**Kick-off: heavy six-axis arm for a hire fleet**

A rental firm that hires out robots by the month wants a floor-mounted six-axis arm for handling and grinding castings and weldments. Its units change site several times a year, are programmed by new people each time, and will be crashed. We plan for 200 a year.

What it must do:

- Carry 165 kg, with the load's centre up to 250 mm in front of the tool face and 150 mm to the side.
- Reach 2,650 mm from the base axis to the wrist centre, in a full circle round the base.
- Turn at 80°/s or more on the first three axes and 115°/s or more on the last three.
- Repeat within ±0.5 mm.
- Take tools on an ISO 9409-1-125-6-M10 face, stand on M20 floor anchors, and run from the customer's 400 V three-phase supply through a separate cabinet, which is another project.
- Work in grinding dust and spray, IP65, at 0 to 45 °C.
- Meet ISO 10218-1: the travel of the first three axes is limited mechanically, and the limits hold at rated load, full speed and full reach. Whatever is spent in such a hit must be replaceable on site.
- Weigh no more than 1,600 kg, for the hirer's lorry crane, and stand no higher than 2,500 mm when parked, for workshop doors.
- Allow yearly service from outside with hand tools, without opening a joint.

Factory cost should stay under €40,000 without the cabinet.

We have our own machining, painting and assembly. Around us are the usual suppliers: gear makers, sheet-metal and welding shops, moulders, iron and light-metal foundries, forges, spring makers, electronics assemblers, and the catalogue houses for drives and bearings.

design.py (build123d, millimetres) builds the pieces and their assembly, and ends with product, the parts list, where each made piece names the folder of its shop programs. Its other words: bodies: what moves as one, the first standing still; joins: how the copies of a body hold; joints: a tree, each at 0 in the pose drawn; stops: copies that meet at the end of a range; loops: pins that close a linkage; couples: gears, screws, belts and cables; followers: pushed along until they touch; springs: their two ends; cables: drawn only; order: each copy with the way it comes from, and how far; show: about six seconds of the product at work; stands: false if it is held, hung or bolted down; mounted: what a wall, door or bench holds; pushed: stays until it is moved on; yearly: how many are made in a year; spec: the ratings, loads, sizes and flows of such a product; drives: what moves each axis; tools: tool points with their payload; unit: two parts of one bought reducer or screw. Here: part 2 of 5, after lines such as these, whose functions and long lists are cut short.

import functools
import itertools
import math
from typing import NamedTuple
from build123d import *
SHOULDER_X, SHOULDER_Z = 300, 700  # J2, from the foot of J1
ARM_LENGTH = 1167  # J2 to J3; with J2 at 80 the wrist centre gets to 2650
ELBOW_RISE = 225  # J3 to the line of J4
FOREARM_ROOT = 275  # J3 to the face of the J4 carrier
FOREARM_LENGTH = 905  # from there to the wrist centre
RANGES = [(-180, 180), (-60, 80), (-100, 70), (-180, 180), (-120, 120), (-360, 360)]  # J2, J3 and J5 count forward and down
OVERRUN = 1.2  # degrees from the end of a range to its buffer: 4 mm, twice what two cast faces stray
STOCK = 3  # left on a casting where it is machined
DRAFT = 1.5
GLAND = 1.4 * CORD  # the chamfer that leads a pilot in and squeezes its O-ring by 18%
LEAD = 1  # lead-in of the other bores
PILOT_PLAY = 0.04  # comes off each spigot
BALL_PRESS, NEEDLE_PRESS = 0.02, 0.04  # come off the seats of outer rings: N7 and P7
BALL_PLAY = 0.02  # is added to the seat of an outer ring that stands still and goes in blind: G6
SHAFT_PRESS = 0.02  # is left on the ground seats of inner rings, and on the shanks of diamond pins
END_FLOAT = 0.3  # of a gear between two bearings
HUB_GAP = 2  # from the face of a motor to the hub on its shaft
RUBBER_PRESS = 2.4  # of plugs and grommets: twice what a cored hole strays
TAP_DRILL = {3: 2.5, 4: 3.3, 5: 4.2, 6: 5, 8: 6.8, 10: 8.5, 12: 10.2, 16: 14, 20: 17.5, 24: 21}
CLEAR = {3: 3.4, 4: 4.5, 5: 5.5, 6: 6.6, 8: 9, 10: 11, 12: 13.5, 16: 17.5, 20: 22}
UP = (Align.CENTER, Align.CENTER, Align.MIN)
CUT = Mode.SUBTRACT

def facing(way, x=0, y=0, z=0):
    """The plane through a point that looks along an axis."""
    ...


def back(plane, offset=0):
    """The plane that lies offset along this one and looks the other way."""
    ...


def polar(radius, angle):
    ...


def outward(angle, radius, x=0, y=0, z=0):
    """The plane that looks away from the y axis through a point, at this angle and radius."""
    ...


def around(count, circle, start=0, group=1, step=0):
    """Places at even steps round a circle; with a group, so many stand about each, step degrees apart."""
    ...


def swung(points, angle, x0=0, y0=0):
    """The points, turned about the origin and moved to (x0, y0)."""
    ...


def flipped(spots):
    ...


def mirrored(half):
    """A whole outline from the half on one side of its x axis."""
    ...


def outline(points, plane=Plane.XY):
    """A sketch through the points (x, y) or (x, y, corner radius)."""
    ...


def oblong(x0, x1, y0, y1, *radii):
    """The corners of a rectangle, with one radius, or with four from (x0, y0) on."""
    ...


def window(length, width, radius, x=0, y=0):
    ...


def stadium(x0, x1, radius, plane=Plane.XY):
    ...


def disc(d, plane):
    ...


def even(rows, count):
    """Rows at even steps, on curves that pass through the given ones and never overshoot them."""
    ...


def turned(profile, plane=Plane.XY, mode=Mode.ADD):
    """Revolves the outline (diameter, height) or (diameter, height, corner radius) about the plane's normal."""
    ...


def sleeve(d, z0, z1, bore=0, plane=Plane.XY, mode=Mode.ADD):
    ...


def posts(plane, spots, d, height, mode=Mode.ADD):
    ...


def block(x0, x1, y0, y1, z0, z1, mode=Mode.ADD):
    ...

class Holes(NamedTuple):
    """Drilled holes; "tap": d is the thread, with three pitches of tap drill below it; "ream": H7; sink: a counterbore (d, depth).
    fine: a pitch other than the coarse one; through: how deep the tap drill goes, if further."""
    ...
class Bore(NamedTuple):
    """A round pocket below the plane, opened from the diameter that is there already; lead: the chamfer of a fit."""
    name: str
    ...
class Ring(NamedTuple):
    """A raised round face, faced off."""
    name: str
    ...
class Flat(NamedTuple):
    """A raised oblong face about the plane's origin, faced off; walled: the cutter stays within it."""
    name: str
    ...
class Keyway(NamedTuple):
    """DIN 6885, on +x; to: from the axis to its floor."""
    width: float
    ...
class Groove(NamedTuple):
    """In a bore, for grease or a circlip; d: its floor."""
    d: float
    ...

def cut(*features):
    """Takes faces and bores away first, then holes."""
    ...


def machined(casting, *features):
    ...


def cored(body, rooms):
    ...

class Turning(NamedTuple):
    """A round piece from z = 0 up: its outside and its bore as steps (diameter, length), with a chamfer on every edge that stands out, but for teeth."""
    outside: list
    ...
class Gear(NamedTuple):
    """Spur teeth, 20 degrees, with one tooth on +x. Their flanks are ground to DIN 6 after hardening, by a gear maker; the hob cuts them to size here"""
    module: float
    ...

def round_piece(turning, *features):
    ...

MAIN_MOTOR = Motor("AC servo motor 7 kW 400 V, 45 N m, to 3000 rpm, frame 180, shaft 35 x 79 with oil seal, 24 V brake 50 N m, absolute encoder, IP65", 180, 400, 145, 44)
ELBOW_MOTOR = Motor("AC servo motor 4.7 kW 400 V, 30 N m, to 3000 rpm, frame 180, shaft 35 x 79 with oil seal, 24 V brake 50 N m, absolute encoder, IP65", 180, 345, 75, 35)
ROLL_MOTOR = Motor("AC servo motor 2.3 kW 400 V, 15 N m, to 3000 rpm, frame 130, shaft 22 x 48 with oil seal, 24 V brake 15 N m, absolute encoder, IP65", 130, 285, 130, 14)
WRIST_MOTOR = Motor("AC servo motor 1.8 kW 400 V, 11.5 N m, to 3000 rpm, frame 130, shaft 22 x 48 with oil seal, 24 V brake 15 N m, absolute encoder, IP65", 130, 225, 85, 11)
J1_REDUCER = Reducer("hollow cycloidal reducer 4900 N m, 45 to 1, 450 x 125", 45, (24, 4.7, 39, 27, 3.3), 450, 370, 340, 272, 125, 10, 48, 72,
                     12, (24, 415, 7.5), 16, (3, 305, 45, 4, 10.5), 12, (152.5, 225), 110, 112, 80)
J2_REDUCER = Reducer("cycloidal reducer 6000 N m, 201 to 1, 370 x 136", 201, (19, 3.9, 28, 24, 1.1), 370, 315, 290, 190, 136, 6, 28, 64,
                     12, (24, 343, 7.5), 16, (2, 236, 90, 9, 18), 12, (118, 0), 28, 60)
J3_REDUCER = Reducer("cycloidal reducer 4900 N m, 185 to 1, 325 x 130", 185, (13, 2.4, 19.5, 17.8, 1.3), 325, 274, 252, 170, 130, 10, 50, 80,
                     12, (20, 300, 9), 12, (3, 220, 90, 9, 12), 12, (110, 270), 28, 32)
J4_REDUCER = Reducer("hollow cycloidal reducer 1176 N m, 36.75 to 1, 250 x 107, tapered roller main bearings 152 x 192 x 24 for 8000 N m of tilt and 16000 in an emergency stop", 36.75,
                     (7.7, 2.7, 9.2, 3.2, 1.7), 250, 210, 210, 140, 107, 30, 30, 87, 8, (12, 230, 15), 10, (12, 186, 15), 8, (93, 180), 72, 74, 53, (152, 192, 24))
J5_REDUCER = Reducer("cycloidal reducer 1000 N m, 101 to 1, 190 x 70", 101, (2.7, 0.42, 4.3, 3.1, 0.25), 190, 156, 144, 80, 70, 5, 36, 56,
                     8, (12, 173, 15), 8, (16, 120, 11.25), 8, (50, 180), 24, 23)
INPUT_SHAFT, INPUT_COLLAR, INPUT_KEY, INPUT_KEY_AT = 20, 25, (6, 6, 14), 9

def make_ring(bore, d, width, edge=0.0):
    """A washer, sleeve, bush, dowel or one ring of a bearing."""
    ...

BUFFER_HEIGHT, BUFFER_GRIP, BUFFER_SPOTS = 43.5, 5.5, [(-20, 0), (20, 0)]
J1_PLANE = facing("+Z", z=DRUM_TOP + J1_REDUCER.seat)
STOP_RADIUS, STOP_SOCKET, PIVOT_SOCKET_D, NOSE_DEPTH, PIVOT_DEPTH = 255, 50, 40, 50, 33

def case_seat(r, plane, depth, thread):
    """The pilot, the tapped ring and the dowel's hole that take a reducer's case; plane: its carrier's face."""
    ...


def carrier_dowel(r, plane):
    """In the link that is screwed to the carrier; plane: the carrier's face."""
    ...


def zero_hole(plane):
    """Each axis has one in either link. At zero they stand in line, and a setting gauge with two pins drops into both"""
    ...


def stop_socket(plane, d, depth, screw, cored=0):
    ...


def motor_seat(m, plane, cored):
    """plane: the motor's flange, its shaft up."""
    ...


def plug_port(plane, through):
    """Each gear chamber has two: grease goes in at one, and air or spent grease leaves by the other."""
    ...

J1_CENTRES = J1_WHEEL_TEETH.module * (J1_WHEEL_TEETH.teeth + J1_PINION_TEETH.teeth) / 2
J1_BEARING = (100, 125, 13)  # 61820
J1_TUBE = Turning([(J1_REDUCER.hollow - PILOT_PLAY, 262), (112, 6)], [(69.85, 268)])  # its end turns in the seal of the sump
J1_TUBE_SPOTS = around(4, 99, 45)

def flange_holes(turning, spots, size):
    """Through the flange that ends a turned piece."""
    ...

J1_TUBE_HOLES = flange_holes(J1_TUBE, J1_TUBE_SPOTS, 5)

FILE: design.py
def make_j1_tube():
    return round_piece(J1_TUBE, J1_TUBE_HOLES)


# ================================================================ Balancer linkage
TRUNNION_X, BALANCER_Y, TRUNNION_Z = -346, -170, 727
CRANK, CRANK_ANGLE = 255, 184
CRANK_X, CRANK_Z = polar(CRANK, CRANK_ANGLE)
EAR_D, EAR_SLOPE, EARS = 124, 17, ((-268, -222), (-144, -99))
EAR_FLANK = CRANK * math.sin(math.radians(EAR_SLOPE)) + EAR_D / 2  # from J2 to either flank of the crank
EYE_AT = math.hypot(SHOULDER_X + CRANK_X - TRUNNION_X, SHOULDER_Z + CRANK_Z - TRUNNION_Z)
BALANCER = Pos(TRUNNION_X, BALANCER_Y, TRUNNION_Z) * Rot(0, math.degrees(math.asin((TRUNNION_Z - SHOULDER_Z - CRANK_Z) / EYE_AT)), 0)
BRACKET_IN, BRACKET_OUT, BRACKET_BOSS = 182, 222, 159  # from the balancer's middle plane
POST_THICK = 32

# ================================================================ Turntable
NECK_D, DECK_Z, PAD_Z, RIM_Z = 456, 400, 415, 495
NECK_RIB, NECK_RIBS = 28, (-42, -24, -6, 12)
WING_ROWS = [(335, -60, 215, -215, 30, 20, 200), (374, -95, 328, -308, 38, 20, 70), (428, -112, 375, -349, 43, 15, 15), (RIM_Z, -112, 373, -347, 43, 15, 15)]  # z, x, y, corner radii
DISH_ROWS = [(DECK_Z, 312, -290, 60), (RIM_Z + 1, 357, -333, 30)]  # z, x, y, corner radius
CHEEK_OUTLINE = [(130, 388), (315, 388), (455, 500, 14), (482, 620), (128, 620), (180, 520, 80), (180, DECK_Z, 45), (130, DECK_Z)]
CHEEK_POCKET = [(208, 418, 8), (305, 418, 8), (440, 528, 8), (208, 560, 8)]
CHEEK_NEAR, CHEEK_FAR, CHEEK_WALL = -95, 45, 30
RING_D, RING_FLANGE_D = 400, 426
J2_PLANE = facing("-Y", SHOULDER_X, -106, SHOULDER_Z)
J2_GAP = 35  # from the reducer to the motor's flange
J1_MOTOR = facing("-Z", 0, J1_CENTRES, PAD_Z).rotated((0, 0, 180))
J2_MOTOR = J2_PLANE.offset(-J2_REDUCER.length - J2_GAP)
J1_GRIP = 95
SIDE_PAD, SIDE_HOLES = (250, 375, 428), [(273, 462), (350, 462)]  # for a valve block of the user's
NEAR_POST, NEAR_BOLTS, NEAR_DOWELS = (-105, 5, 722), [(-84, 470), (-14, 470), (-66, 700)], [(-50, 650), (-49, 470)]  # a dowel and a diamond pin in each bracket put the trunnions in line
FAR_POST, FAR_BOLTS, FAR_DOWELS = (-277, -183, 600), [(-255, 450), (-205, 450), (-255, 578), (-205, 578)], [(-255, 484), (-205, 544)]
FAR_ROOT, FAR_FLARE, OUTRIGGER = (-306, -181, -52), 530, 62  # the far post flares down from that height onto a block that bridges the hollow of the neck
GUSSET = [(-322, 392), (-195, 392), (-195, 478), (-270, 505, 70), (-322, 596)]
BRACKET_DOWEL = 16
PIN_SHANK, PIN_SUNK = (20, 20), 0.3  # the diamond pin's shank stands on the floor of a blind hole, and the bracket traps it
# The crank's flanks meet two buffers just past either end of the range of J2, and the arm clears everything else until they are crushed by a third.
# At the rear one lies under each ear, on a ramp across the dish; at the front both lie in a row on a lug, whose foot runs back along the ring and spreads onto its thick part.
# Ramp, lug and foot are drawn across and along the flank
J2_OVERTRAVEL = 5.5  # degrees past the range
REAR_STOP, FRONT_STOP = (CRANK_ANGLE - end - side * (OVERRUN + 90 - EAR_SLOPE) for end, side in zip(RANGES[1], (-1, 1)))  # the way the flank looks
J2_LUG_FACE, J2_LUG_TOP, J2_RAMP_TO = EAR_FLANK + BUFFER_HEIGHT, -143, -272
J2_RAMP = [(J2_LUG_FACE, -164, 4), (J2_LUG_FACE, -256), (200, -256), (222, -216), (212, -128)]
J2_LUG_BACK, J2_LUG_BLEND = J2_LUG_FACE + 52, 10
J2_LUG = [(J2_LUG_FACE, 148), (J2_LUG_FACE, 294), (J2_LUG_BACK, 294, 14), (J2_LUG_BACK, 148, 14)]
J2_FOOT = {CHEEK_NEAR: [(-85, 178), (140, 294), (J2_LUG_BACK, 294), (J2_LUG_BACK + 4, 125), (180, 70)],  # its outline at each y
           -40: [(-85, 178), (125, 280), (195, 274), (188, 150), (170, 90)], 18: [(10, 200), (70, 228), (120, 218), (130, 160), (140, 130)]}
J2_FOOT_POCKET = (128, 232, 46)  # its place and diameter; it is cored from the far side
J2_BUFFER_SPOTS = [(REAR_STOP, -204, sum(ear) / 2) for ear in EARS] + [(FRONT_STOP, along, sum(EARS[1]) / 2) for along in (187, 255)]
J2_BUFFERS = [back(outward(angle, J2_LUG_FACE, x, y, z)) for angle, along, y in J2_BUFFER_SPOTS for x, z in swung([(0, along)], angle, SHOULDER_X, SHOULDER_Z)]
RING_EAR, EAR_HOLE, RING_EAR_Y = [(294, 891), (378, 885), (360, 945, 18), (310, 945, 18)], (330, 922), 46
NOSE = facing("-Z", STOP_RADIUS, 0, J1_PLANE.origin.Z)
NOSE_SOCKET = stop_socket(NOSE, STOP_SOCKET, NOSE_DEPTH, 12, STOP_SOCKET - 2 * STOCK)
NEAR_FACE, FAR_FACE = facing("-Y", y=BALANCER_Y - BRACKET_IN), facing("+Y", y=BALANCER_Y + BRACKET_IN)
RING_CLAMP = Plane((76, 18, SHOULDER_Z), x_dir=(0, -1, 0), z_dir=(-1, 0, 0))
RING_PAD = facing("+Z", 176, 12, 896)  # for the bracket of a dress pack


def bracket_seats(face, spots):
    return [Holes("bracket dowel", face, spots[:1], BRACKET_DOWEL, 34, "ream"), Holes("diamond pin", face, spots[1:], PIN_SHANK[0], PIN_SHANK[1] + PIN_SUNK, "ream")]


TURNTABLE_UNDER = [Ring("carrier seat", back(J1_PLANE), 356, 262), Bore("carrier pilot", back(J1_PLANE), J1_REDUCER.spigot, 8, J1_REDUCER.spigot - 2 * STOCK, GLAND),
                   Bore("wheel bearing", back(J1_PLANE, 66), J1_BEARING[1] + BALL_PLAY, 3 + J1_BEARING[2] + END_FLOAT, 114, LEAD), carrier_dowel(J1_REDUCER, J1_PLANE), NOSE_SOCKET[0]]
TURNTABLE_TOP = [Flat("motor pad", back(J1_MOTOR), 190, 190, True), Flat("tube pad", facing("+Z", 0, 6, PAD_Z), 122, 134, True), *motor_seat(MAIN_MOTOR, J1_MOTOR, 84),
                 Bore("tube seat", Plane.XY.offset(PAD_Z), J1_REDUCER.hollow, 28, 74, GLAND), Holes("tube screws", Plane.XY.offset(PAD_Z), J1_TUBE_SPOTS, 5, 12, "tap")]
# The last two screws of the first group lie under the edge of the motor's pad.
J1_CARRIER_HOLES = [Holes("carrier screws", Plane.XY.offset(z), spots, CLEAR[16], z - J1_PLANE.origin.Z + 1, sink=(26, z - J1_PLANE.origin.Z - J1_GRIP))
                    for z, spots in ((PAD_Z, J1_REDUCER.carrier_spots[2:4]), (DECK_Z, J1_REDUCER.carrier_spots[:2] + J1_REDUCER.carrier_spots[4:]))]
TURNTABLE_NEAR = [Bore("reducer seat", J2_PLANE.offset(STOCK - J2_REDUCER.seat), J2_REDUCER.d + 3, STOCK, J2_REDUCER.body - 2 * STOCK), *case_seat(J2_REDUCER, J2_PLANE, 75, 24),
                  Flat("bracket face", Plane((-50, NEAR_FACE.origin.Y, 575), x_dir=(0, 0, 1), z_dir=(0, -1, 0)), 296, 112),
                  Holes("bracket screws", NEAR_FACE, NEAR_BOLTS, 16, 36, "tap"), *bracket_seats(NEAR_FACE, NEAR_DOWELS),
                  Flat("side pad", facing("-Y", 312, BALANCER_Y - BRACKET_OUT, 461), 128, 70), Holes("valve block", facing("-Y", y=BALANCER_Y - BRACKET_OUT), SIDE_HOLES, 16, 26, "tap")]
TURNTABLE_FAR = [Flat("motor pad", back(J2_MOTOR), 190, 190), *motor_seat(MAIN_MOTOR, J2_MOTOR, 100),
                 Flat("bracket face", Plane((-230, FAR_FACE.origin.Y, 512), x_dir=(0, 0, 1), z_dir=(0, 1, 0)), 178, 96, True),
                 Holes("bracket screws", FAR_FACE, flipped(FAR_BOLTS), 16, 36, "tap"), *bracket_seats(FAR_FACE, flipped(FAR_DOWELS))]
TURNTABLE_PLUGS = [facing("+Z", -95, 40, DECK_Z), facing("+Z", -20, -102, DECK_Z), facing("+Y", SHOULDER_X, 54, SHOULDER_Z - 125)]  # inlet and vent of J1, inlet of J2
TURNTABLE_TOOLING = [Holes("tooling holes", Plane.XY.offset(DECK_Z), [(170, 122), (-170, 122), (-140, -156), (120, -160)], 9, 45),
                     Holes("tooling holes", facing("-Y", y=NEAR_FACE.origin.Y + 3), [(40, 478), (130, 478)], 9, 40),
                     *(Holes("tooling holes", facing("-Y", y=CHEEK_NEAR), [spot], 9, depth) for spot, depth in (((222, 500), CHEEK_WALL + 1), (EAR_HOLE, 74))),
                     Holes("tooling holes", facing("+Y", y=FAR_FACE.origin.Y - 2), [(-255, -411), (-205, -411)], 9, FAR_FACE.origin.Y - FAR_ROOT[2]),
                     Holes("ears", facing("+Y", y=RING_EAR_Y), flipped([EAR_HOLE]), 9, 70)]
TURNTABLE_JIG = [*(Holes("buffer screws", seat, BUFFER_SPOTS, 6, 14, "tap") for seat in J2_BUFFERS), NOSE_SOCKET[1],
                 zero_hole(facing("+Y", 0, NECK_D / 2, 318)), zero_hole(outward(0, RING_D / 2 + 2, SHOULDER_X, -32, SHOULDER_Z)),
                 *(plug_port(port, depth) for port, depth in zip(TURNTABLE_PLUGS, (38, 38, 23))), *(Holes("clamp screw", clamp, [(0, 0)], 6, 12, "tap") for clamp in (RING_CLAMP, RING_PAD))]


@functools.cache
def turntable_rooms():
    """The gear chambers of J1 and J2."""
    with BuildPart() as rooms:
        chamber, seat = J1_REDUCER.spigot - 2 * STOCK, J2_REDUCER.seat - STOCK
        turned([(0, -STOCK), (chamber, -STOCK), (chamber, 66, 4), (114, 66), (114, 88), (74, 88), (74, 118), (0, 118)], J1_PLANE)
        turned([(0, -STOCK), (84, -STOCK), (84, 102, 10), (0, 102)], J1_MOTOR)
        turned([(0, 0), (J2_REDUCER.d + 9, 0), (J2_REDUCER.d + 6, -seat), (J2_REDUCER.body - 2 * STOCK, -seat), (J2_REDUCER.body - 2 * STOCK, -J2_REDUCER.length - 5),
                (100, -J2_REDUCER.length - 5), (100, -180), (0, -180)], J2_PLANE)
    return rooms.part


@functools.cache
def turntable_body():
    near, far, neck = NEAR_FACE.origin.Y, FAR_FACE.origin.Y, J1_PLANE.origin.Z
    with BuildPart() as table:
        loft([outline(oblong(x0, x1, y0, y1, rear, front, 10, 10), Plane.XY.offset(z)) for z, x0, x1, y0, y1, rear, front in WING_ROWS], ruled=True)
        extrude(outline(oblong(SIDE_PAD[0], SIDE_PAD[1] + 1, SIDE_PAD[2] - 1, RIM_Z + 1, 6), facing("-Y", y=near + 18)), BRACKET_OUT - BRACKET_IN + 18 + STOCK)
        loft([outline(oblong(-300, x, y, 100, 10, r, 10, 10), Plane.XY.offset(z)) for z, x, y, r in DISH_ROWS], ruled=True, mode=CUT)
        turned([(0, neck + 4), (NECK_D, neck + 4, 5), (NECK_D - 4, DECK_Z), (0, DECK_Z)])
        turned([(0, neck), (88, neck, 6), (94, 392), (0, 392)], facing("+Z", STOP_RADIUS))  # the nose
        extrude(outline(oblong(222, 292, -62, -30, 8), Plane.XY.offset(neck)), 82, taper=-DRAFT)
        with BuildPart(mode=CUT):  # the neck is hollow below the deck; ribs across the hollow carry the cheek onto the hub
            turned([(360, neck - 1), (432, neck - 1), (426, DECK_Z - 34, 10), (366, DECK_Z - 34, 10)])
            for angle in NECK_RIBS:
                extrude(outline(swung(oblong(170, 226, -NECK_RIB / 2, NECK_RIB / 2), angle), Plane.XY.offset(neck - 1)), DECK_Z - neck, mode=CUT)
        extrude(outline(oblong(FAR_ROOT[0] - 4, FAR_ROOT[1] + 10, FAR_ROOT[2] - 4, far + 6, 14), Plane.XY.offset(DECK_Z)), -OUTRIGGER, taper=3)
        sleeve(354, neck - STOCK, neck + 10)
        sleeve(126, neck + 4, DECK_Z, plane=facing("+Z", 0, J1_CENTRES))
        extrude(outline(oblong(-92, 92, J1_CENTRES - 92, J1_CENTRES + 92, 20), Plane.XY.offset(DECK_Z - 22)), PAD_Z + STOCK - DECK_Z + 22)
        extrude(stadium(0, 60, 58, Plane((0, 0, DECK_Z), x_dir=(0, 1, 0), z_dir=(0, 0, 1))), PAD_Z + STOCK - DECK_Z)
        with BuildPart():  # the cheek, pocketed from the far side, and the J2 ring
            extrude(outline(CHEEK_OUTLINE, facing("-Y", y=CHEEK_FAR)), CHEEK_FAR - CHEEK_NEAR)
            extrude(outline(CHEEK_POCKET, facing("-Y", y=CHEEK_FAR)), CHEEK_FAR - CHEEK_NEAR - CHEEK_WALL, mode=CUT)
            turned([(0, CHEEK_NEAR), (RING_D, CHEEK_NEAR, 3), (RING_D + 4, -24, 4), (RING_FLANGE_D, -22, 4), (RING_FLANGE_D - 2, CHEEK_FAR - 5, 8), (300, 54), (0, 54)], facing("+Y", SHOULDER_X, 0, SHOULDER_Z))
            extrude(outline(oblong(-92, 92, -92, 92, 24), back(J2_MOTOR, -STOCK)), -19)
            flank = lambda points, angle, y: outline(swung(points, angle, SHOULDER_X, SHOULDER_Z), facing("-Y", y=y))
            extrude(flank(J2_RAMP, REAR_STOP, CHEEK_NEAR), CHEEK_NEAR - J2_RAMP_TO)
            extrude(flank(J2_LUG, FRONT_STOP, CHEEK_NEAR), CHEEK_NEAR - J2_LUG_TOP)
            loft([flank(points, FRONT_STOP, y) for y, points in J2_FOOT.items()], ruled=True)
            fillet(edges().filter_by_position(Axis.Y, CHEEK_NEAR, CHEEK_NEAR).sort_by_distance(J2_BUFFERS[-1].origin)[0], J2_LUG_BLEND)
            posts(facing("+Y", SHOULDER_X, CHEEK_NEAR + CHEEK_WALL, SHOULDER_Z), flipped(swung([J2_FOOT_POCKET[:2]], FRONT_STOP)), J2_FOOT_POCKET[2], 100, CUT)
            extrude(outline(RING_EAR, facing("-Y", y=RING_EAR_Y)), 28)
            turned([(0, 0), (44, 0, 4), (52, -45), (0, -45)], RING_PAD)
            turned([(0, 0), (30, 0, 3), (36, -20), (0, -20)], RING_CLAMP)
        sleeve(NOSE_SOCKET[0].cored, STOCK - NOSE_DEPTH, 1, plane=NOSE, mode=CUT)
        x, z = polar(CRANK, CRANK_ANGLE - RANGES[1][0] + J2_OVERTRAVEL)
        sleeve(EAR_D + 14, -288, CHEEK_NEAR, plane=facing("+Y", SHOULDER_X + x, 0, SHOULDER_Z + z), mode=CUT)  # room for the crank in the floor of the dish
        x0, x1, top = NEAR_POST  # its corner is cut back for the crank pin to pass
        extrude(outline([(x0, 429, 4), (x1, 429, 4), (x1, 605, 20), (x1 - 26, 655, 30), (x1 - 26, top, 24), (x0, top, 20)], facing("-Y", y=near + POST_THICK)), POST_THICK + STOCK)
        extrude(outline(GUSSET, facing("+X", NEAR_POST[1] - 32)), 30)
        extrude(outline(oblong(FAR_POST[0], FAR_POST[1], DECK_Z - 6, FAR_POST[2], 2, 2, 16, 16), facing("-Y", y=far - 2)), POST_THICK - 2)
        loft([outline(oblong(*sides, far - 2), Plane.XY.offset(z)) for z, sides in ((DECK_Z - 6, FAR_ROOT), (FAR_FLARE, (*FAR_POST[:2], far - POST_THICK)))], ruled=True)
        extrude(outline(oblong(FAR_POST[0] + 2, FAR_POST[1] - 2, 426, FAR_POST[2] - 2, 14), facing("-Y", y=far + STOCK)), 8)
    return table.part


def turntable_casting():
    return cored(turntable_body(), turntable_rooms())


def make_turntable():
    return machined(turntable_casting(), *TURNTABLE_UNDER, *TURNTABLE_TOP, *J1_CARRIER_HOLES, *TURNTABLE_NEAR, *TURNTABLE_FAR, *TURNTABLE_TOOLING, *TURNTABLE_JIG)


# ---------------------------------------------------------------- Balancer brackets, drawn about the trunnion, outer face on z = 0
BRACKET_THICK, BOSS_THICK, BOSS_D, TRUNNION_D = BRACKET_OUT - BRACKET_IN, BRACKET_OUT - BRACKET_BOSS, 142, 50
NEAR_OUTLINE = [(-46, -46, 10), (122, -214, 90), (232, -244, 20), (240, -292, 8), (354, -292, 10), (354, -72, 70), (285, 8, 70), (122, 14, 110), (42, 52, 10)]
NEAR_RECESS = [(132, -100, 22), (168, -200, 40), (325, -224, 14), (325, -96, 50), (262, -54, 50)]
NEAR_STEP = [(62, -64, 6), (110, -104, 6), (116, -88, 6), (258, -36, 6), (250, -10, 6), (118, -4, 60), (84, 12, 6)]
NEAR_PANELS = [window(70, 32, 5, 268, z) for z in (-122, -190)]  # sunk further into the recess, each with a tapped hole beside it
NEAR_PANEL_HOLES = Holes("guard screws", Plane.XY.offset(-4), [(314, -122), (314, -190)], 6, 10, "tap")
FAR_OUTLINE = flipped([(-54, -36, 10), (66, -242, 60), (66, -302, 10), (166, -302, 10), (166, -172, 60), (250, -60, 50), (215, 0, 50), (122, 10, 110), (42, 52, 10)])
CAP_SPOTS = around(8, 108, 22.5)
BRACKET_SINK = (27, 17)
NEAR_BRACKET = facing("-Y", TRUNNION_X, BALANCER_Y - BRACKET_OUT, TRUNNION_Z)
FAR_BRACKET = facing("+Y", TRUNNION_X, BALANCER_Y + BRACKET_OUT, TRUNNION_Z)


def from_trunnion(spots, side=1):
    return [(x - TRUNNION_X, side * (z - TRUNNION_Z)) for x, z in spots]


def bracket_features(post, bolts, dowels, side, *more):
    """What is machined from the inside, then from the outside."""
    (x0, z0), (x1, z1) = from_trunnion([(post[0], 428), post[1:]], side)
    pad = Plane(((x0 + x1) / 2, (z0 + z1) / 2, -BRACKET_THICK), x_dir=(0, 1, 0), z_dir=(0, 0, -1))
    return ([Flat("post face", pad, abs(z1 - z0) + 6, x1 - x0 + 6), Ring("thrust face", facing("-Z", z=-BOSS_THICK), 92)],
            [Ring("cap face", Plane.XY, BOSS_D), Bore("trunnion bore", Plane.XY, TRUNNION_D, BOSS_THICK + 1, TRUNNION_D - 2 * STOCK, LEAD), Holes("cap screws", Plane.XY, CAP_SPOTS, 8, 18, "tap"),
             Holes("post screws", Plane.XY, from_trunnion(bolts, side), CLEAR[16], BRACKET_THICK + 1, sink=BRACKET_SINK),
             Holes("dowels", Plane.XY, from_trunnion(dowels, side), BRACKET_DOWEL, BRACKET_THICK + 1, "ream"), *more])


NEAR_BRACKET_CUTS = bracket_features(NEAR_POST, NEAR_BOLTS, NEAR_DOWELS, 1, NEAR_PANEL_HOLES)
FAR_BRACKET_CUTS = bracket_features(FAR_POST, FAR_BOLTS, FAR_DOWELS, -1)
BRACKET_PARTING = 4 - BRACKET_THICK


def bracket_casting(shape, cuts, recesses=(), panels=()):
    pad = cuts[0][0]
    with BuildPart() as bracket:
        extrude(outline(shape, Plane.XY.offset(BRACKET_PARTING)), -BRACKET_PARTING - 1, taper=2)
        fillet(bracket.edges().group_by(Axis.Z)[-1], 4)
        with BuildPart():
            extrude(outline(shape, Plane.XY.offset(BRACKET_PARTING)), -4 - STOCK)
            extrude(outline(oblong(-pad.length / 2, pad.length / 2, -pad.width / 2, pad.width / 2), pad.plane.offset(-10)), 20, mode=Mode.INTERSECT)
        turned([(0, STOCK), (BOSS_D - 4, STOCK), (BOSS_D, BRACKET_PARTING), (BOSS_D - 2, 12 - BOSS_THICK, 6), (92, 8 - BOSS_THICK), (90, -BOSS_THICK - STOCK), (0, -BOSS_THICK - STOCK)])
        for recess in recesses:
            extrude(outline(recess, Plane.XY.offset(-4)), 4, taper=-20, mode=CUT)
        for panel in panels:
            extrude(outline(panel, Plane.XY.offset(-6.5)), 3, taper=-20, mode=CUT)
        sleeve(TRUNNION_D - 2 * STOCK, -BOSS_THICK - STOCK, STOCK, mode=CUT)
    return bracket.part


def near_bracket_casting():
    return bracket_casting(NEAR_OUTLINE, NEAR_BRACKET_CUTS, (NEAR_RECESS, NEAR_STEP), NEAR_PANELS)


def far_bracket_casting():
    return bracket_casting(FAR_OUTLINE, FAR_BRACKET_CUTS)


def make_near_bracket():
    return machined(near_bracket_casting(), *NEAR_BRACKET_CUTS[0], *NEAR_BRACKET_CUTS[1])


def make_far_bracket():
    return machined(far_bracket_casting(), *FAR_BRACKET_CUTS[0], *FAR_BRACKET_CUTS[1])


TRUNNION_PIN = Turning([(TRUNNION_D - PILOT_PLAY, 88), (136, 15)])
TRUNNION_PIN_HOLES = Holes("cap screws", Plane.XY.offset(TRUNNION_PIN.length), CAP_SPOTS, CLEAR[8], 16, sink=(15, 7))


def make_trunnion_pin():
    return round_piece(TRUNNION_PIN, TRUNNION_PIN_HOLES)


# ================================================================ Balancer, drawn along x from its trunnions
class Spring(NamedTuple):
    outside: float
    wire: float
    coils: float
    preload: float  # how far it is squeezed as drawn
    hand: str

    fitted = property(lambda self: SPRING_TO - SPRING_FROM)
    free = property(lambda self: self.fitted + self.preload)


SHELL_D, SHELL_BORE, SHELL_REAR, SHELL_FRONT, SHELL_BOSS = 286, 240, -224, 274, 156.5
SHELL_SPOTS, SHELL_PILOT, SHELL_HOLE, LIFTING_PAD = around(12, 262, 15), 246, 90, SHELL_D / 2 + 2
SPRING_RIB = (185, 179, 16)  # outside, inside, height: on piston and cap it stands between the two springs, and centres both with play for their coiling tolerance
TRUNNION_BEARING, THRUST_WASHER = (TRUNNION_D, 58, 24), (TRUNNION_D + 0.25, 78, 2)
SHELL_MOUTH = facing("+X", SHELL_FRONT)
SHELL_SIDES = [facing(way, y=side * SHELL_BOSS) for way, side in (("-Y", -1), ("+Y", 1))]
SHELL_END_CUTS = [Ring("plate seat", SHELL_MOUTH, SHELL_D, SHELL_BORE), Bore("plate pilot", SHELL_MOUTH, SHELL_PILOT, 5, SHELL_BORE, 0.5), Holes("plate screws", SHELL_MOUTH, SHELL_SPOTS, 10, 21, "tap")]
SHELL_SIDE_CUTS = [[Ring("trunnion boss", side, 96), Bore("bearing seat", side, TRUNNION_BEARING[1] - NEEDLE_PRESS, TRUNNION_BEARING[2], 0, LEAD)] for side in SHELL_SIDES]

SHELL_VENTS = Holes("vents", facing("-X", SHELL_REAR), around(6, 200), 10, 22, "tap", fine=1)  # jack screws in them lift the piston, which frees the crank pin; then they are plugged
SHELL_JIG = [Holes("lifting eyes", facing("+Z", z=LIFTING_PAD), [(58, 0), (112, 0)], 12, 15, "tap")]
GUIDE_SEAT, CAP_RECESS = 70, (230, 3)
FRONT_CAP = Turning([SPRING_RIB[::2], (SHELL_PILOT - 0.3, 4), (278, 18)], [SPRING_RIB[1:], (GUIDE_SEAT, 19), CAP_RECESS], 0.5)
GUIDE_SPOTS, GUIDE_FACE = around(6, 88), Plane.XY.offset(FRONT_CAP.length - CAP_RECESS[1])
FRONT_CAP_HOLES = [flange_holes(FRONT_CAP, SHELL_SPOTS, 10), Holes("guide screws", GUIDE_FACE, GUIDE_SPOTS, 8, 22, "tap")]
ROD_D = 50.8
WIPER = (ROD_D, 63.5, 6.35)
GUIDE = Turning([(GUIDE_SEAT - PILOT_PLAY, 103), (104, 23)], [(ROD_D + 0.1, 119), (WIPER[1], 7)])
GUIDE_HOLES = flange_holes(GUIDE, GUIDE_SPOTS, 8)
GUIDE_GROOVE = Groove(55, 111, 4)  # the rod draws grease from it along the guide, and the wiper keeps it in
NIPPLE_HOLE = Holes("grease nipple", facing("+Y", 0, GUIDE.outside[1][0] / 2, GUIDE_GROOVE.z + GUIDE_GROOVE.width / 2), [(0, 0)], 6, 8, "tap", through=27)
PISTON_AT, PISTON = -195, Turning([(232, 22), SPRING_RIB[::2]], [(CLEAR[20], 16), (ROD_D + 0.1, 6), SPRING_RIB[1:]])
SPRING_FROM, SPRING_TO = PISTON_AT + PISTON.outside[0][1], SHELL_FRONT - FRONT_CAP.outside[1][1]
# Together 52 N/mm: 8.3 kN as drawn, 20 kN and 5.1 kN m with J2 at 80, where their coils keep the gaps of EN 13906
# They are wound opposite ways, ground square, shot-peened and preset, and go in greased
OUTER_SPRING, INNER_SPRING = Spring(230, 21, 6.5, 150, "right"), Spring(176, 16, 9, 180, "left")
EYE_D, EYE_TAIL, EYE_WIDTH = 92, 75, 44.45
EYE_BEARING = (40, 62, 53, 28, 22)  # ISO 12240-1, GE 40: bore, outside, ball, and the widths of its rings. It tilts, and floats on the crank pin
EYE_OUTLINE = [(-EYE_TAIL, -28), (-30, -28), (-30, 28), (-EYE_TAIL, 28)]
ROD_FROM = PISTON_AT + PISTON.bore[0][1]
ROD_LENGTH = EYE_AT - EYE_TAIL - ROD_FROM
ROD_THREADS = [Holes("end", end, [(0, 0)], 20, 40, "tap") for end in (facing("-Z"), facing("+Z", z=ROD_LENGTH))]
ROD_CROSS_HOLE = Holes("tommy bar", facing("+X", ROD_D / 2, 0, 70), [(0, 0)], 10, ROD_D + 1)  # by it the rod is held while eye and piston are drawn up to 400 N m
EYE_WAY = Bore("way for the pin", Plane.XY.offset(EYE_WIDTH / 2), EYE_BEARING[1] - 6, EYE_WIDTH + 1, 0)
EYE_BORE = Bore("bearing seat", EYE_WAY.plane, EYE_BEARING[1] - BALL_PRESS, (EYE_WIDTH + EYE_BEARING[4]) / 2, EYE_WAY.d, LEAD)  # with a lip behind it
EYE_THREAD = Holes("stud", facing("-X", -EYE_TAIL), [(0, 0)], 20, 29, "tap")


@functools.cache
def shell_room():
    with BuildPart() as room:
        turned([(0, SHELL_REAR - 5), (SHELL_HOLE, SHELL_REAR - 5), (SHELL_HOLE, SHELL_REAR + 18), (SHELL_BORE, SHELL_REAR + 18, 12), (SHELL_BORE, SHELL_FRONT + 8), (0, SHELL_FRONT + 8)], facing("+X"))
    return room.part


@functools.cache
def shell_body():
    with BuildPart() as shell:
        turned([(0, SHELL_REAR), (SHELL_HOLE + 30, SHELL_REAR), (SHELL_D, SHELL_REAR + 5, 8), (SHELL_D, SHELL_FRONT - 6), (SHELL_D - 6, SHELL_FRONT + 1), (SHELL_BORE, SHELL_FRONT + STOCK), (0, SHELL_FRONT + STOCK)], facing("+X"))
        for side in SHELL_SIDES:
            turned([(0, STOCK + 1), (94, 1), (96, -30), (0, -30)], side)
        extrude(stadium(58, 112, 19, facing("+Z", z=LIFTING_PAD - 8)), 8, taper=10)
    return shell.part


def shell_casting():
    return cored(shell_body(), shell_room())


def make_balancer_shell():
    return machined(shell_casting(), *SHELL_END_CUTS, *SHELL_SIDE_CUTS[0], *SHELL_SIDE_CUTS[1], SHELL_VENTS, *SHELL_JIG)


def make_balancer_cap():
    return round_piece(FRONT_CAP, *FRONT_CAP_HOLES)


def make_rod_guide():
    return round_piece(GUIDE, GUIDE_GROOVE, GUIDE_HOLES, NIPPLE_HOLE)


def make_piston():
    return round_piece(PISTON)


def make_rod():
    with BuildPart() as rod:
        Cylinder(ROD_D / 2, ROD_LENGTH, align=UP)
        cut(*ROD_THREADS, ROD_CROSS_HOLE)
    return rod.part


def eye_shape():
    with BuildSketch() as shape:
        Circle(EYE_D / 2)
        Polygon(*EYE_OUTLINE, align=None)
        fillet(shape.vertices().filter_by_position(Axis.X, -EYE_D / 2, -10), 16)
    return shape.sketch


def make_rod_eye():
    with BuildPart() as eye:
        extrude(eye_shape(), EYE_WIDTH / 2, both=True)
        cut(EYE_WAY, EYE_BORE, EYE_THREAD)
    return eye.part


def coil(spring):
    return make_ring(spring.outside - 2 * spring.wire, spring.outside, spring.fitted)


def make_outer_spring():
    return coil(OUTER_SPRING)


def make_inner_spring():
    return coil(INNER_SPRING)


def make_shell_plug():
    with BuildPart() as plug:
        turned([(0, 2), (SHELL_HOLE + 10, 2), (SHELL_HOLE + 10, 0), (SHELL_HOLE + RUBBER_PRESS, 0), (SHELL_HOLE + RUBBER_PRESS, -8), (SHELL_HOLE - 1, -10),
                (SHELL_HOLE - 8, -10), (SHELL_HOLE - 8, 0), (0, 0)])
    return plug.part


# ================================================================ Lower arm, drawn from J2
HUB_FACE, HUB_D, HUB_WIDEST, HUB_POCKET, HUB_WEB, HUB_SINK = -325, 366, 394, 326, 34, (26, 2)
HUB_BACK = J2_PLANE.origin.Y
ARM_PARTING = -185
HEAD_FACE, HEAD_BACK, HEAD_D, HEAD_POCKET, HEAD_FLOOR, HEAD_SEAT = -261, -155, 330, 296, -229, -217
# z, rear, front, outer face, inner face
ARM_ROWS = [(0, -170, 190, -330, -148), (90, -148, 187, -330, -148), (175, -128, 179, -324, -148), (260, -120, 170, -302, -148), (370, -128, 161, -284, -148),
            (520, -137, 153, -272, -148), (757, -140, 145, -263, -151), (967, -138, 138, -255, -160), (1117, -135, 135, -252, -163)]
ARM_ROOM_END = (1027, -137, 137, -254, -161)
ARM_WALL, ARM_LEAN, ARM_EDGE = 20, 5, 20
RIB_WIDTH, RIB_DEPTH, RIB_BOSS = 42, 22, 100
INNER_EAR_ROOT, INNER_EAR_FIT, HORN = -110, 22, 292  # the inner ear is thinner beside the reducer; its upper flank runs on to cover both front buffers
CRANK_SPOTS = around(8, 98, 22.5)
ARM_WINDOWS, ARM_WINDOW_D = (440, 697), 76  # the harness goes in at one and out at the other
ARM_PADS = [(290, -301), (865, -263)]  # z, face: they take the clamps of a dress pack
J3_PLANE = facing("-Y", y=-187)  # from the elbow
J3_ZERO = 200
ARM_HEAD = facing("-Y", 0, J3_PLANE.origin.Y, ARM_LENGTH)
ARM_HUB = facing("-Y", y=HUB_BACK)
CRANK_FACE = facing("-Y", CRANK_X, EARS[0][0], CRANK_Z)
ARM_CLAMP = Plane((-30, -108, 812), x_dir=(-0.8, 0, -0.6), z_dir=(0, 1, 0))
HEAD_BOSSES = [(62, 6), (242, 1)]  # angle, and depth below the face
# A wedge under J3 has a buffer on either side. Their faces point at the axis, this far to each side of its middle, and the barrel's lugs meet them just past the range
J3_LUG_AT, J3_LUG_HALF, J3_LUG_TOP, J3_BUFFER_AT = 277.2, 18, -79, (206, -114)
J3_LUG = mirrored([(*swung([(along, -BUFFER_HEIGHT)], J3_LUG_HALF)[0], 3) for along in (180, 232)] + [(310, 40, 20)])
J3_LUG_SIDE = [(170, -170), (170, J3_LUG_TOP), (245, J3_LUG_TOP, 12), (320, -170)]  # away from J3, and y
J3_BUFFERS = [Plane((x, J3_BUFFER_AT[1], ARM_LENGTH + z), x_dir=(0, 1, 0), z_dir=outward(J3_LUG_AT + side * (J3_LUG_HALF + 90), 1).z_dir)
              for side in (-1, 1) for x, z in swung([(J3_BUFFER_AT[0], -side * BUFFER_HEIGHT)], J3_LUG_AT + side * J3_LUG_HALF)]
SCOOP_R = 151  # the rear of the arm is hollowed where it nears the balancer

ARM_INNER = [Ring("J2 carrier seat", back(ARM_HUB), 300, 180), Bore("J2 pilot", back(ARM_HUB), J2_REDUCER.spigot, 8, J2_REDUCER.spigot - 2 * STOCK, LEAD),
             Bore("J3 carrier seat", back(ARM_HEAD, -STOCK), J3_REDUCER.carrier + 6, STOCK, J3_REDUCER.spigot - 2 * STOCK),
             Bore("J3 pilot", back(ARM_HEAD), J3_REDUCER.spigot, 31, J3_REDUCER.spigot - 2 * STOCK, LEAD),
             Bore("relief behind the crank pin", facing("+Y", CRANK_X, EARS[1][1], CRANK_Z), EYE_BEARING[0] + 2, EARS[1][1] - EARS[1][0] - INNER_EAR_FIT, EYE_BEARING[0] - 2 * STOCK)]
ARM_OUTER = [Bore("J3 screw seat", facing("-Y", 0, HEAD_FLOOR, ARM_LENGTH), 250, HEAD_SEAT - HEAD_FLOOR, 244),
             Bore("J3 screw seat", facing("-Y", 0, HEAD_SEAT - STOCK, ARM_LENGTH), 244, STOCK, J3_REDUCER.spigot), Ring("crank cap seat", CRANK_FACE, EAR_D - 4, 44)]
CRANK_BORES = [Bore(f"crank pin, {ear} ear", facing("-Y", CRANK_X, y0, CRANK_Z), d, length + 1, d - 2 * STOCK, lead)  # line-bored
               for ear, (y0, _), d, length, lead in zip(("outer", "inner"), EARS, (TRUNNION_D, EYE_BEARING[0]), (EARS[0][1] - EARS[0][0], INNER_EAR_FIT), (LEAD, 0))]
ARM_TOOLING = [Holes("tooling holes", facing("-Y", y=HUB_FACE), [(0, 0)], 9, RIB_DEPTH + 1), Holes("tooling holes", facing("-Y", 0, HEAD_FLOOR, ARM_LENGTH), [(0, -135), (0, 135)], 9, 46),
               Holes("tooling holes", ARM_HUB.offset(HUB_WEB), around(5, 280, 9), 9, HUB_WEB + STOCK)]
HUB_HOLES = Holes("J2 carrier screws", ARM_HUB.offset(HUB_WEB), J2_REDUCER.carrier_spots, CLEAR[16], HUB_WEB + 1, sink=HUB_SINK)
ARM_JIG = [HUB_HOLES, Holes("J3 carrier screws", back(ARM_HEAD), flipped(J3_REDUCER.carrier_spots), CLEAR[12], 31), carrier_dowel(J2_REDUCER, ARM_HUB), carrier_dowel(J3_REDUCER, ARM_HEAD),
           Holes("through the ear", CRANK_FACE, CRANK_SPOTS, TAP_DRILL[8], CRANK_BORES[0].depth), Holes("crank cap screws", CRANK_FACE, CRANK_SPOTS, 8, 18, "tap"),
           *(Holes("dress pack", facing("-Y", 0, y, z), [(-20, 0), (20, 0)], 8, 12, "tap") for z, y in ARM_PADS),
           Holes("clamp screw", ARM_CLAMP, [(0, 0)], 6, 12, "tap"), *(Holes("buffer screws", seat, BUFFER_SPOTS, 6, 14, "tap") for seat in J3_BUFFERS),
           zero_hole(outward(0, HUB_WIDEST / 2 - 1.5, y=-122)), zero_hole(outward(J3_ZERO, HEAD_D / 2 + 6.5, 0, -168, ARM_LENGTH))]


def arm_section(z, rear, front, outer, inner, wall=0):
    """Widest at the parting; both sides lean in from there."""
    lean = math.tan(math.radians(ARM_LEAN))
    rear, front, outer, inner = rear + wall, front - wall, outer + wall, inner - wall
    a, b, r = (ARM_PARTING - outer) * lean, (inner - ARM_PARTING) * lean, ARM_EDGE - 0.75 * wall
    return outline([(rear + a, outer, r), (front - a, outer, r), (front, ARM_PARTING), (front - b, inner, 0.8 * r), (rear + b, inner, 0.8 * r), (rear, ARM_PARTING)], Plane.XY.offset(z))


def scoop(wall=0):
    """Takes away the room that the balancer needs when J2 has run into its rear buffers."""
    lean = J2_OVERTRAVEL - RANGES[1][0]
    (x, z), = swung([(TRUNNION_X - SHOULDER_X, TRUNNION_Z - SHOULDER_Z)], -lean)
    d, run = 2 * (SCOOP_R + wall), 120
    turned([(0, SHELL_REAR - run - wall), (d - run, SHELL_REAR - run - wall), (d, SHELL_REAR - 10 - wall, 60), (d, SHELL_FRONT + 30 + wall), (0, SHELL_FRONT + 30 + wall)],
           Plane((x, BALANCER_Y, z), x_dir=(0, 1, 0), z_dir=(CRANK_X - x, 0, CRANK_Z - z)), CUT)


@functools.cache
def arm_room():
    with BuildPart() as room:
        loft([arm_section(*row, ARM_WALL) for row in even(ARM_ROWS[1:-2] + [ARM_ROOM_END], 12)])
        scoop(ARM_WALL)
        sleeve(HEAD_D + 6, HEAD_FACE, HEAD_BACK, plane=facing("+Y", z=ARM_LENGTH), mode=CUT)
        turned([(0, HUB_FACE - 8), (HUB_POCKET, HUB_FACE - 8), (HUB_POCKET - 4, HUB_BACK - HUB_WEB, 12), (J2_REDUCER.spigot - 2 * STOCK, HUB_BACK - HUB_WEB),
                (J2_REDUCER.spigot - 2 * STOCK, HUB_BACK + STOCK), (0, HUB_BACK + STOCK)], facing("+Y"))
        with BuildSketch(facing("+Y", y=HUB_FACE)) as rib:
            Rectangle(HUB_D, RIB_WIDTH)
            Circle(RIB_BOSS / 2)
            fillet(rib.vertices().filter_by_position(Axis.X, -RIB_BOSS / 2, RIB_BOSS / 2), 25)
        extrude(amount=RIB_DEPTH, mode=CUT)
        posts(facing("+Y", y=-190), [(0, -z) for z in ARM_WINDOWS], ARM_WINDOW_D, 55)
    return room.part


@functools.cache
def arm_body():
    head, way = facing("+Y", z=ARM_LENGTH), J3_REDUCER.spigot - 2 * STOCK
    with BuildPart() as arm:
        loft([arm_section(*row) for row in even(ARM_ROWS, 16)])
        block(-250, 250, HUB_FACE - 20, HUB_FACE, -10, 300, CUT)
        scoop()
        turned([(0, HUB_FACE), (HUB_D, HUB_FACE, 5), (HUB_WIDEST, ARM_PARTING), (HUB_WIDEST - 4, HUB_BACK - 2, 3), (302, HUB_BACK - 2), (298, HUB_BACK + STOCK), (0, HUB_BACK + STOCK)], facing("+Y"))
        turned([(0, HEAD_FACE), (HEAD_D, HEAD_FACE, 5), (HEAD_D + 14, ARM_PARTING), (HEAD_D + 12, HEAD_BACK, 3), (0, HEAD_BACK)], head)
        upper, lower = CRANK_ANGLE - 90 + EAR_SLOPE, CRANK_ANGLE + 90 - EAR_SLOPE
        ear = [*swung([(EAR_FLANK, 100)], upper), *swung([(EAR_FLANK, -100)], lower), (*polar(EAR_FLANK / math.sin(math.radians(EAR_SLOPE)), CRANK_ANGLE), EAR_D / 2)]
        extrude(outline(ear, facing("-Y", y=EARS[0][1])), EARS[0][1] - EARS[0][0] - 2)
        with BuildPart():
            for points in (ear, swung([(EAR_FLANK, 200), (EAR_FLANK, HORN, 3), (EAR_FLANK - 62, HORN + 14, 10), (EAR_FLANK - 62, 200)], upper)):
                extrude(outline(points, facing("-Y", y=EARS[1][1])), EARS[1][1] - EARS[1][0])
            sleeve(HUB_WIDEST, INNER_EAR_ROOT, EARS[1][1], plane=facing("+Y"), mode=CUT)
        turned([(0, STOCK), (EAR_D - 6, STOCK), (EAR_D - 4, -6), (0, -6)], CRANK_FACE)
        for (y0, y1), d in zip(EARS, (TRUNNION_D, EYE_BEARING[0])):
            sleeve(d - 2 * STOCK, y0 - STOCK, y1, plane=facing("+Y", CRANK_X, 0, CRANK_Z), mode=CUT)
        for angle, below in HEAD_BOSSES:
            x, z = polar(HEAD_D / 2 + 2, angle)
            turned([(0, HEAD_FACE + below), (34, HEAD_FACE + below, 2 + below), (40, ARM_PARTING), (0, ARM_PARTING)], facing("+Y", x, 0, ARM_LENGTH + z))
        for z, y in ARM_PADS:
            extrude(stadium(-20, 20, 17, facing("-Y", 0, y + 14, z)), 14, taper=12)
        turned([(0, 0), (30, 0, 3), (42, -48), (0, -48)], ARM_CLAMP)
        with BuildPart():
            extrude(outline(swung(J3_LUG, J3_LUG_AT, 0, ARM_LENGTH), facing("-Y", y=J3_LUG_TOP)), 100)
            extrude(outline(J3_LUG_SIDE, Plane((0, 0, ARM_LENGTH), x_dir=outward(J3_LUG_AT, 1).z_dir, z_dir=outward(J3_LUG_AT + 90, 1).z_dir)), 60, both=True, mode=Mode.INTERSECT)
        turned([(0, HEAD_FACE), (HEAD_POCKET, HEAD_FACE), (HEAD_POCKET - 4, HEAD_FLOOR, 6), (244, HEAD_FLOOR), (243, HEAD_SEAT - STOCK), (way, HEAD_SEAT - STOCK), (way, J3_PLANE.origin.Y + STOCK),
                (J3_REDUCER.body + 8, J3_PLANE.origin.Y + STOCK, 4), (J3_REDUCER.body + 11, HEAD_BACK), (0, HEAD_BACK)], head, CUT)
    return arm.part


def arm_casting():
    return cored(arm_body(), arm_room())


def make_lower_arm():
    return machined(arm_casting(), *ARM_INNER, *ARM_OUTER, *CRANK_BORES, *ARM_TOOLING, *ARM_JIG)


CRANK_PIN = Turning([(EYE_BEARING[0] - 0.02, 68), (TRUNNION_D - PILOT_PLAY, 82), (120, 12)])
CRANK_PIN_HOLES = flange_holes(CRANK_PIN, CRANK_SPOTS, 8)
ELBOW_CAP, CAP_SPOT = Turning([(140, 18), (J3_REDUCER.spigot - 0.1, 6), (192, HEAD_SEAT - HEAD_FLOOR)], edge=0.8), [polar(52, 128)]
ELBOW_CAP_HOLE = Holes("screw", Plane.XY.offset(ELBOW_CAP.length), CAP_SPOT, CLEAR[8], ELBOW_CAP.length + 1, sink=(15, 8))


def make_crank_pin():
    return round_piece(CRANK_PIN, CRANK_PIN_HOLES)


def make_elbow_cap():
    return round_piece(ELBOW_CAP, ELBOW_CAP_HOLE)


# ================================================================ J4 gears and cable tube
WRIST_KEYWAY = Keyway(6, 13.8, 44)
J4_WHEEL_TEETH, PINION_TEETH = Gear(2, 94, 0, 20), Gear(2, 26, 22, WRIST_KEYWAY.length)
J4_CENTRES = PINION_TEETH.module * (J4_WHEEL_TEETH.teeth + PINION_TEETH.teeth) / 2
J4_WHEEL_AT = -125  # from the carrier
J4_BEARING, J4_SEAL = (60, 78, 10), (50, 65, 8)  # 61812
J4_WHEEL = Turning([(J4_WHEEL_TEETH.tip, 20), (65, 5), (J4_BEARING[0] + SHAFT_PRESS, J4_BEARING[2])], [(64, 6), (J4_REDUCER.hollow, 29)], 0.5, J4_WHEEL_TEETH)
J4_WHEEL_SCREWS = (6, 8, 88)
J4_WHEEL_HOLES = Holes("wheel screws", Plane.XY.offset(20), around(*J4_WHEEL_SCREWS[1:]), CLEAR[6], 21, sink=(11, 7))
PINION = Turning([(WRIST_MOTOR.nose, HUB_GAP), (44, PINION_TEETH.z0 - HUB_GAP), (PINION_TEETH.tip, 22)], [(WRIST_MOTOR.shaft, WRIST_KEYWAY.length)], 0.5, PINION_TEETH)  # J4 and J6 share it
J4_TUBE = Turning([(J4_SEAL[0] - PILOT_PLAY, 190), (82, 6)], [(41.275, 196)])
J4_TUBE_SPOTS = around(4, 70, 45)
J4_TUBE_HOLES = flange_holes(J4_TUBE, J4_TUBE_SPOTS, 5)


def make_j4_wheel():
    return round_piece(J4_WHEEL, J4_WHEEL_HOLES)


def make_wrist_pinion():
    return round_piece(PINION, WRIST_KEYWAY)


def make_j4_tube():
    return round_piece(J4_TUBE, J4_TUBE_HOLES)


# ================================================================ Elbow housing, drawn from J3
BARREL_D, BARREL_FROM, BARREL_BEND = 356, -150, -70
BARREL_TAIL = (18, -20, 302)  # x, z and diameter of its far end
J3_GAP, HEAD_RING_D = 117, 276
J3_MOTOR = J3_PLANE.offset(-J3_REDUCER.length - J3_GAP)
J4_PLANE = facing("+X", FOREARM_ROOT, 0, ELBOW_RISE)
J4_BACK = facing("-X", 102, 0, ELBOW_RISE)
J4_TUBE_FACE = J4_BACK.offset(4)
J4_MOTOR = facing("+X", J4_BACK.origin.X, J4_CENTRES, ELBOW_RISE)
# Two lugs on the barrel meet the buffers on the lower arm
BARREL_LUG, BARREL_LUG_LENGTH = [(160, 0), (226, 0, 3), (218, 36, 12), (142, 92)], 70
BARREL_LUG_FACES = [J3_LUG_AT + end + side * (J3_LUG_HALF + OVERRUN) for end, side in zip(RANGES[2], (-1, 1))]
BARREL_LUGS = [swung(points, angle) for points, angle in zip((flipped(BARREL_LUG), BARREL_LUG), BARREL_LUG_FACES)]
REAR_LUG_AT = 151
ELBOW_CLAMP = Plane((-168, -20, 0), x_dir=(0, 1, 0), z_dir=(-1, 0, 0))
J3_PLUGS = [facing("+Y", 40, 56, -115), facing("+Y", 118, 56, -20)]
J4_PLUGS = [facing("+Z", 140, 0, ELBOW_RISE + HEAD_RING_D / 2 + 1), facing("-X", 103, -56, ELBOW_RISE - 35)]

ELBOW_NEAR = [Bore("reducer seat", J3_PLANE.offset(STOCK - J3_REDUCER.seat), J3_REDUCER.d + 3, STOCK, J3_REDUCER.body - 2 * STOCK), *case_seat(J3_REDUCER, J3_PLANE, 52, 24)]
ELBOW_FAR = [Flat("motor pad", back(J3_MOTOR), 190, 190, True), *motor_seat(ELBOW_MOTOR, J3_MOTOR, 100)]
ELBOW_FRONT = [Ring("reducer seat", J4_PLANE.offset(-J4_REDUCER.seat), 262, 200), *case_seat(J4_REDUCER, J4_PLANE, 22, 17),
               Bore("wheel bearing", J4_PLANE.offset(J4_WHEEL_AT - 23), J4_BEARING[1] + BALL_PLAY, 2 + J4_BEARING[2] + END_FLOAT, 68, LEAD)]
ELBOW_REAR = [Flat("motor pad", back(J4_MOTOR), 136, 136, True), *motor_seat(ROLL_MOTOR, J4_MOTOR, 66), Bore("tube pad", J4_TUBE_FACE.offset(STOCK), 88, STOCK, 44),
              Bore("tube seat", J4_TUBE_FACE, J4_SEAL[0], 16, 44, GLAND), Holes("tube screws", J4_TUBE_FACE, J4_TUBE_SPOTS, 5, 8, "tap")]
ELBOW_TOOLING = [Holes("tooling holes", facing("-Y", y=BARREL_FROM), [polar(192, REAR_LUG_AT), (-24, 198)], 9, BARREL_LUG_LENGTH + 2), plug_port(J3_PLUGS[0], 34)]
ELBOW_JIG = [Holes("clamp screw", ELBOW_CLAMP, [(0, 0)], 6, 12, "tap"), plug_port(J3_PLUGS[1], 34),
             plug_port(J4_PLUGS[0], 42), plug_port(J4_PLUGS[1], 28), Holes("dress pack", facing("+Z", -24, -112, 246), [(0, 0)], 10, 18, "tap"),
             zero_hole(outward(J3_ZERO, BARREL_D / 2 - 0.5, y=-95)), zero_hole(facing("+Z", 172, 0, ELBOW_RISE + HEAD_RING_D / 2))]


@functools.cache
def elbow_rooms():
    x, z, d = BARREL_TAIL
    bore, seat, far = J3_REDUCER.body - 2 * STOCK, J3_REDUCER.seat - STOCK, J3_MOTOR.origin.Y
    with BuildPart() as rooms:
        turned([(0, -30), (J3_REDUCER.d + 8, -30), (J3_REDUCER.d + 6, -seat), (bore, -seat), (bore, -J3_REDUCER.length - 6), (0, -J3_REDUCER.length - 6)], J3_PLANE)
        loft([disc(bore, J3_PLANE.offset(-J3_REDUCER.length - 6)), disc(d - 56, facing("-Y", x, far - 33, z))])
        sleeve(100, -STOCK, 40, plane=J3_MOTOR)
        chamber, floor = J4_REDUCER.body - 2 * STOCK, J4_WHEEL_AT - 23
        turned([(0, -80), (chamber, -80), (chamber, floor, 4), (68, floor), (68, floor - 14), (44, floor - 14), (44, -185), (0, -185)], J4_PLANE)
        turned([(0, -STOCK), (66, -STOCK), (66, 55, 3), (22, 55), (22, 63, 4), (0, 63)], J4_MOTOR)
    return rooms.part


@functools.cache
def elbow_body():
    x, z, d = BARREL_TAIL
    far, rear, front = J3_MOTOR.origin.Y, J4_BACK.origin.X - FOREARM_ROOT, -J4_REDUCER.seat
    pad = J4_TUBE_FACE.origin.X - FOREARM_ROOT - STOCK
    with BuildPart() as elbow:
        loft([disc(BARREL_D, facing("-Y", y=BARREL_BEND)), disc(d, facing("-Y", x, far - 4, z))])
        fillet(elbow.edges().sort_by(Axis.Y)[-1], 12)
        turned([(0, BARREL_FROM), (BARREL_D - 4, BARREL_FROM, 3), (BARREL_D, BARREL_BEND), (0, BARREL_BEND)], facing("+Y"))
        extrude(outline(oblong(-92, 92, -92, 92, 30), back(J3_MOTOR, -STOCK)), -20)
        turned([(0, pad), (86, pad), (90, rear + 3), (HEAD_RING_D, rear + 6, 14), (HEAD_RING_D, front - 2, 4), (262, front - 2), (260, front + STOCK), (0, front + STOCK)], J4_PLANE)
        extrude(outline(oblong(-66, 66, -66, 66, 18), J4_MOTOR.offset(-STOCK)), 25)
        turned([(0, 0), (90, 0), (86, 74, 14), (0, 74)], J4_MOTOR)
        extrude(outline([(120, 20), (166, 20), (182, 130), (120, 190)], facing("-Y", y=-66)), 26)  # the web under the J4 ring
        turned([(0, -30), (42, -30, 6), (50, 150, 20), (0, 150)], facing("+X", 0, -112, 216))  # the rail for a dress pack
        extrude(outline(oblong(-44, -4, 160, 246, 2, 2, 8, 8), facing("-Y", y=-90)), 44)
        for lug in BARREL_LUGS:
            extrude(outline(lug, facing("-Y", y=BARREL_FROM + 1)), -BARREL_LUG_LENGTH)
        extrude(outline(oblong(-90, -16, -7, 7, 4), outward(BARREL_LUG_FACES[0], 202, y=-103)), 30, mode=CUT)  # the back of the rear one ends in two prongs
        turned([(0, 0), (42, 0, 8), (46, -33), (0, -33)], facing("+X", 138, 136, ELBOW_RISE + 62))  # a boss over the J4 motor's pad
        turned([(0, 0), (30, 0, 3), (38, -30), (0, -30)], ELBOW_CLAMP)
        for port in J4_PLUGS:
            turned([(0, 0), (26, 0), (30, -8), (0, -8)], port)
    return elbow.part


def elbow_casting():
    return cored(elbow_body(), elbow_rooms())


def make_elbow_housing():
    return machined(elbow_casting(), *ELBOW_NEAR, *ELBOW_FAR, *ELBOW_FRONT, *ELBOW_REAR, *ELBOW_TOOLING, *ELBOW_JIG)


# ================================================================ Forearm, drawn from the J4 carrier
ROOT_FLANGE, FOREARM_WALL = 18, 13  # the foundry treats the casting to T6
# x, near side, far side, half height, near and far corner radius
FOREARM_ROWS = [(12, -82, 82, 82, 78, 78), (70, -82, 81, 82, 78, 77), (135, -101, 78, 87, 62, 66), (205, -115, 75, 91, 38, 54), (300, -118, 74, 95, 28, 46),
                (420, -119, 76, 102, 22, 38), (535, -120, 76, 110, 16, 30)]
FORK_FROM, FORK_HALF, CHEEK_IN, BELT_FACE, BELT_FLOOR = 529, 112, -68, -139.5, -96
FORK_OUTLINE = [(FORK_FROM, -122), (787, -122), (787, CHEEK_IN - 2), (765, CHEEK_IN - 2, 60), (568, 74, 30), (FORK_FROM, 78)]
BELT_BOX_FROM, BELT_ROOM_R = 620, 97
BELT_PITCH, BELT_TEETH, BELT_WIDTH, BELT_CENTRES, BELT_Y = 8, 95, 20, 267.8, -128  # HTD 8M-760
PULLEY_TEETH = (24, 32)
GREY_PANEL = (175, 397, 50)  # its two centres, and its radius
PANEL_FACE = facing("-Y", y=-121)
GREY_SPOTS = [(x, z) for x in (175, 286, 397) for z in (-42, 42)]
PORTS = [(325, 32), (368, 16), (400, 20)]  # x, thread: signals, air, air
COVER_SPOTS = [(x, z) for x in (680, 845) for z in (-104.5, 104.5)] + [(BELT_BOX_FROM - x, z) for x, z in (polar(104.5, 35), polar(104.5, -35))] + \
              [(FOREARM_LENGTH + x, z) for x, z in (polar(104.5, 35), polar(104.5, -35))]
J5_PLANE = facing("+Y", FOREARM_LENGTH, CHEEK_IN + J5_REDUCER.seat)
J5_MOTOR = facing("-Y", FOREARM_LENGTH - BELT_CENTRES, CHEEK_IN)  # it slides 3 each way to tension the belt; flange and screws are then sealed with liquid gasket
# The input shaft's bearing lies between a lip and a circlip, and a seal keeps the reducer's grease from it and from the belt.
# Both seats are cut with the reducer's pilot, from that side
J5_BEARING, J5_BEARING_AT, J5_BOSS = (INPUT_SHAFT, 42, 12), -112, -115  # 6004-2RS
J5_SEAL, J5_CIRCLIP = (INPUT_COLLAR, 47, 7), (44.5, 1.75)
J5_FLOOR = J5_PLANE.offset(-J5_REDUCER.length - 1)
J5_SEAL_SEAT = Bore("seal seat", J5_FLOOR, J5_SEAL[1], J5_SEAL[2] + 1, J5_BEARING[1] - 2 * STOCK, 0.5)
J5_BEARING_SEAT = Bore("bearing seat", J5_FLOOR.offset(-J5_SEAL_SEAT.depth), J5_BEARING[1] - BALL_PRESS, J5_FLOOR.origin.Y - J5_SEAL_SEAT.depth - J5_BEARING_AT, J5_SEAL_SEAT.cored, 0.5)
J5_GROOVE = Groove(J5_CIRCLIP[0], J5_BEARING[2], J5_CIRCLIP[1] + 0.1, facing("+Y", FOREARM_LENGTH, J5_BEARING_AT))
FOREARM_WINDOW, FOREARM_WINDOW_D = facing("+Y", 300, 75, -20), 44
FOREARM_CLAMP = Plane((480, 84, -10), x_dir=(0, 0, -1), z_dir=(0, 1, 0))
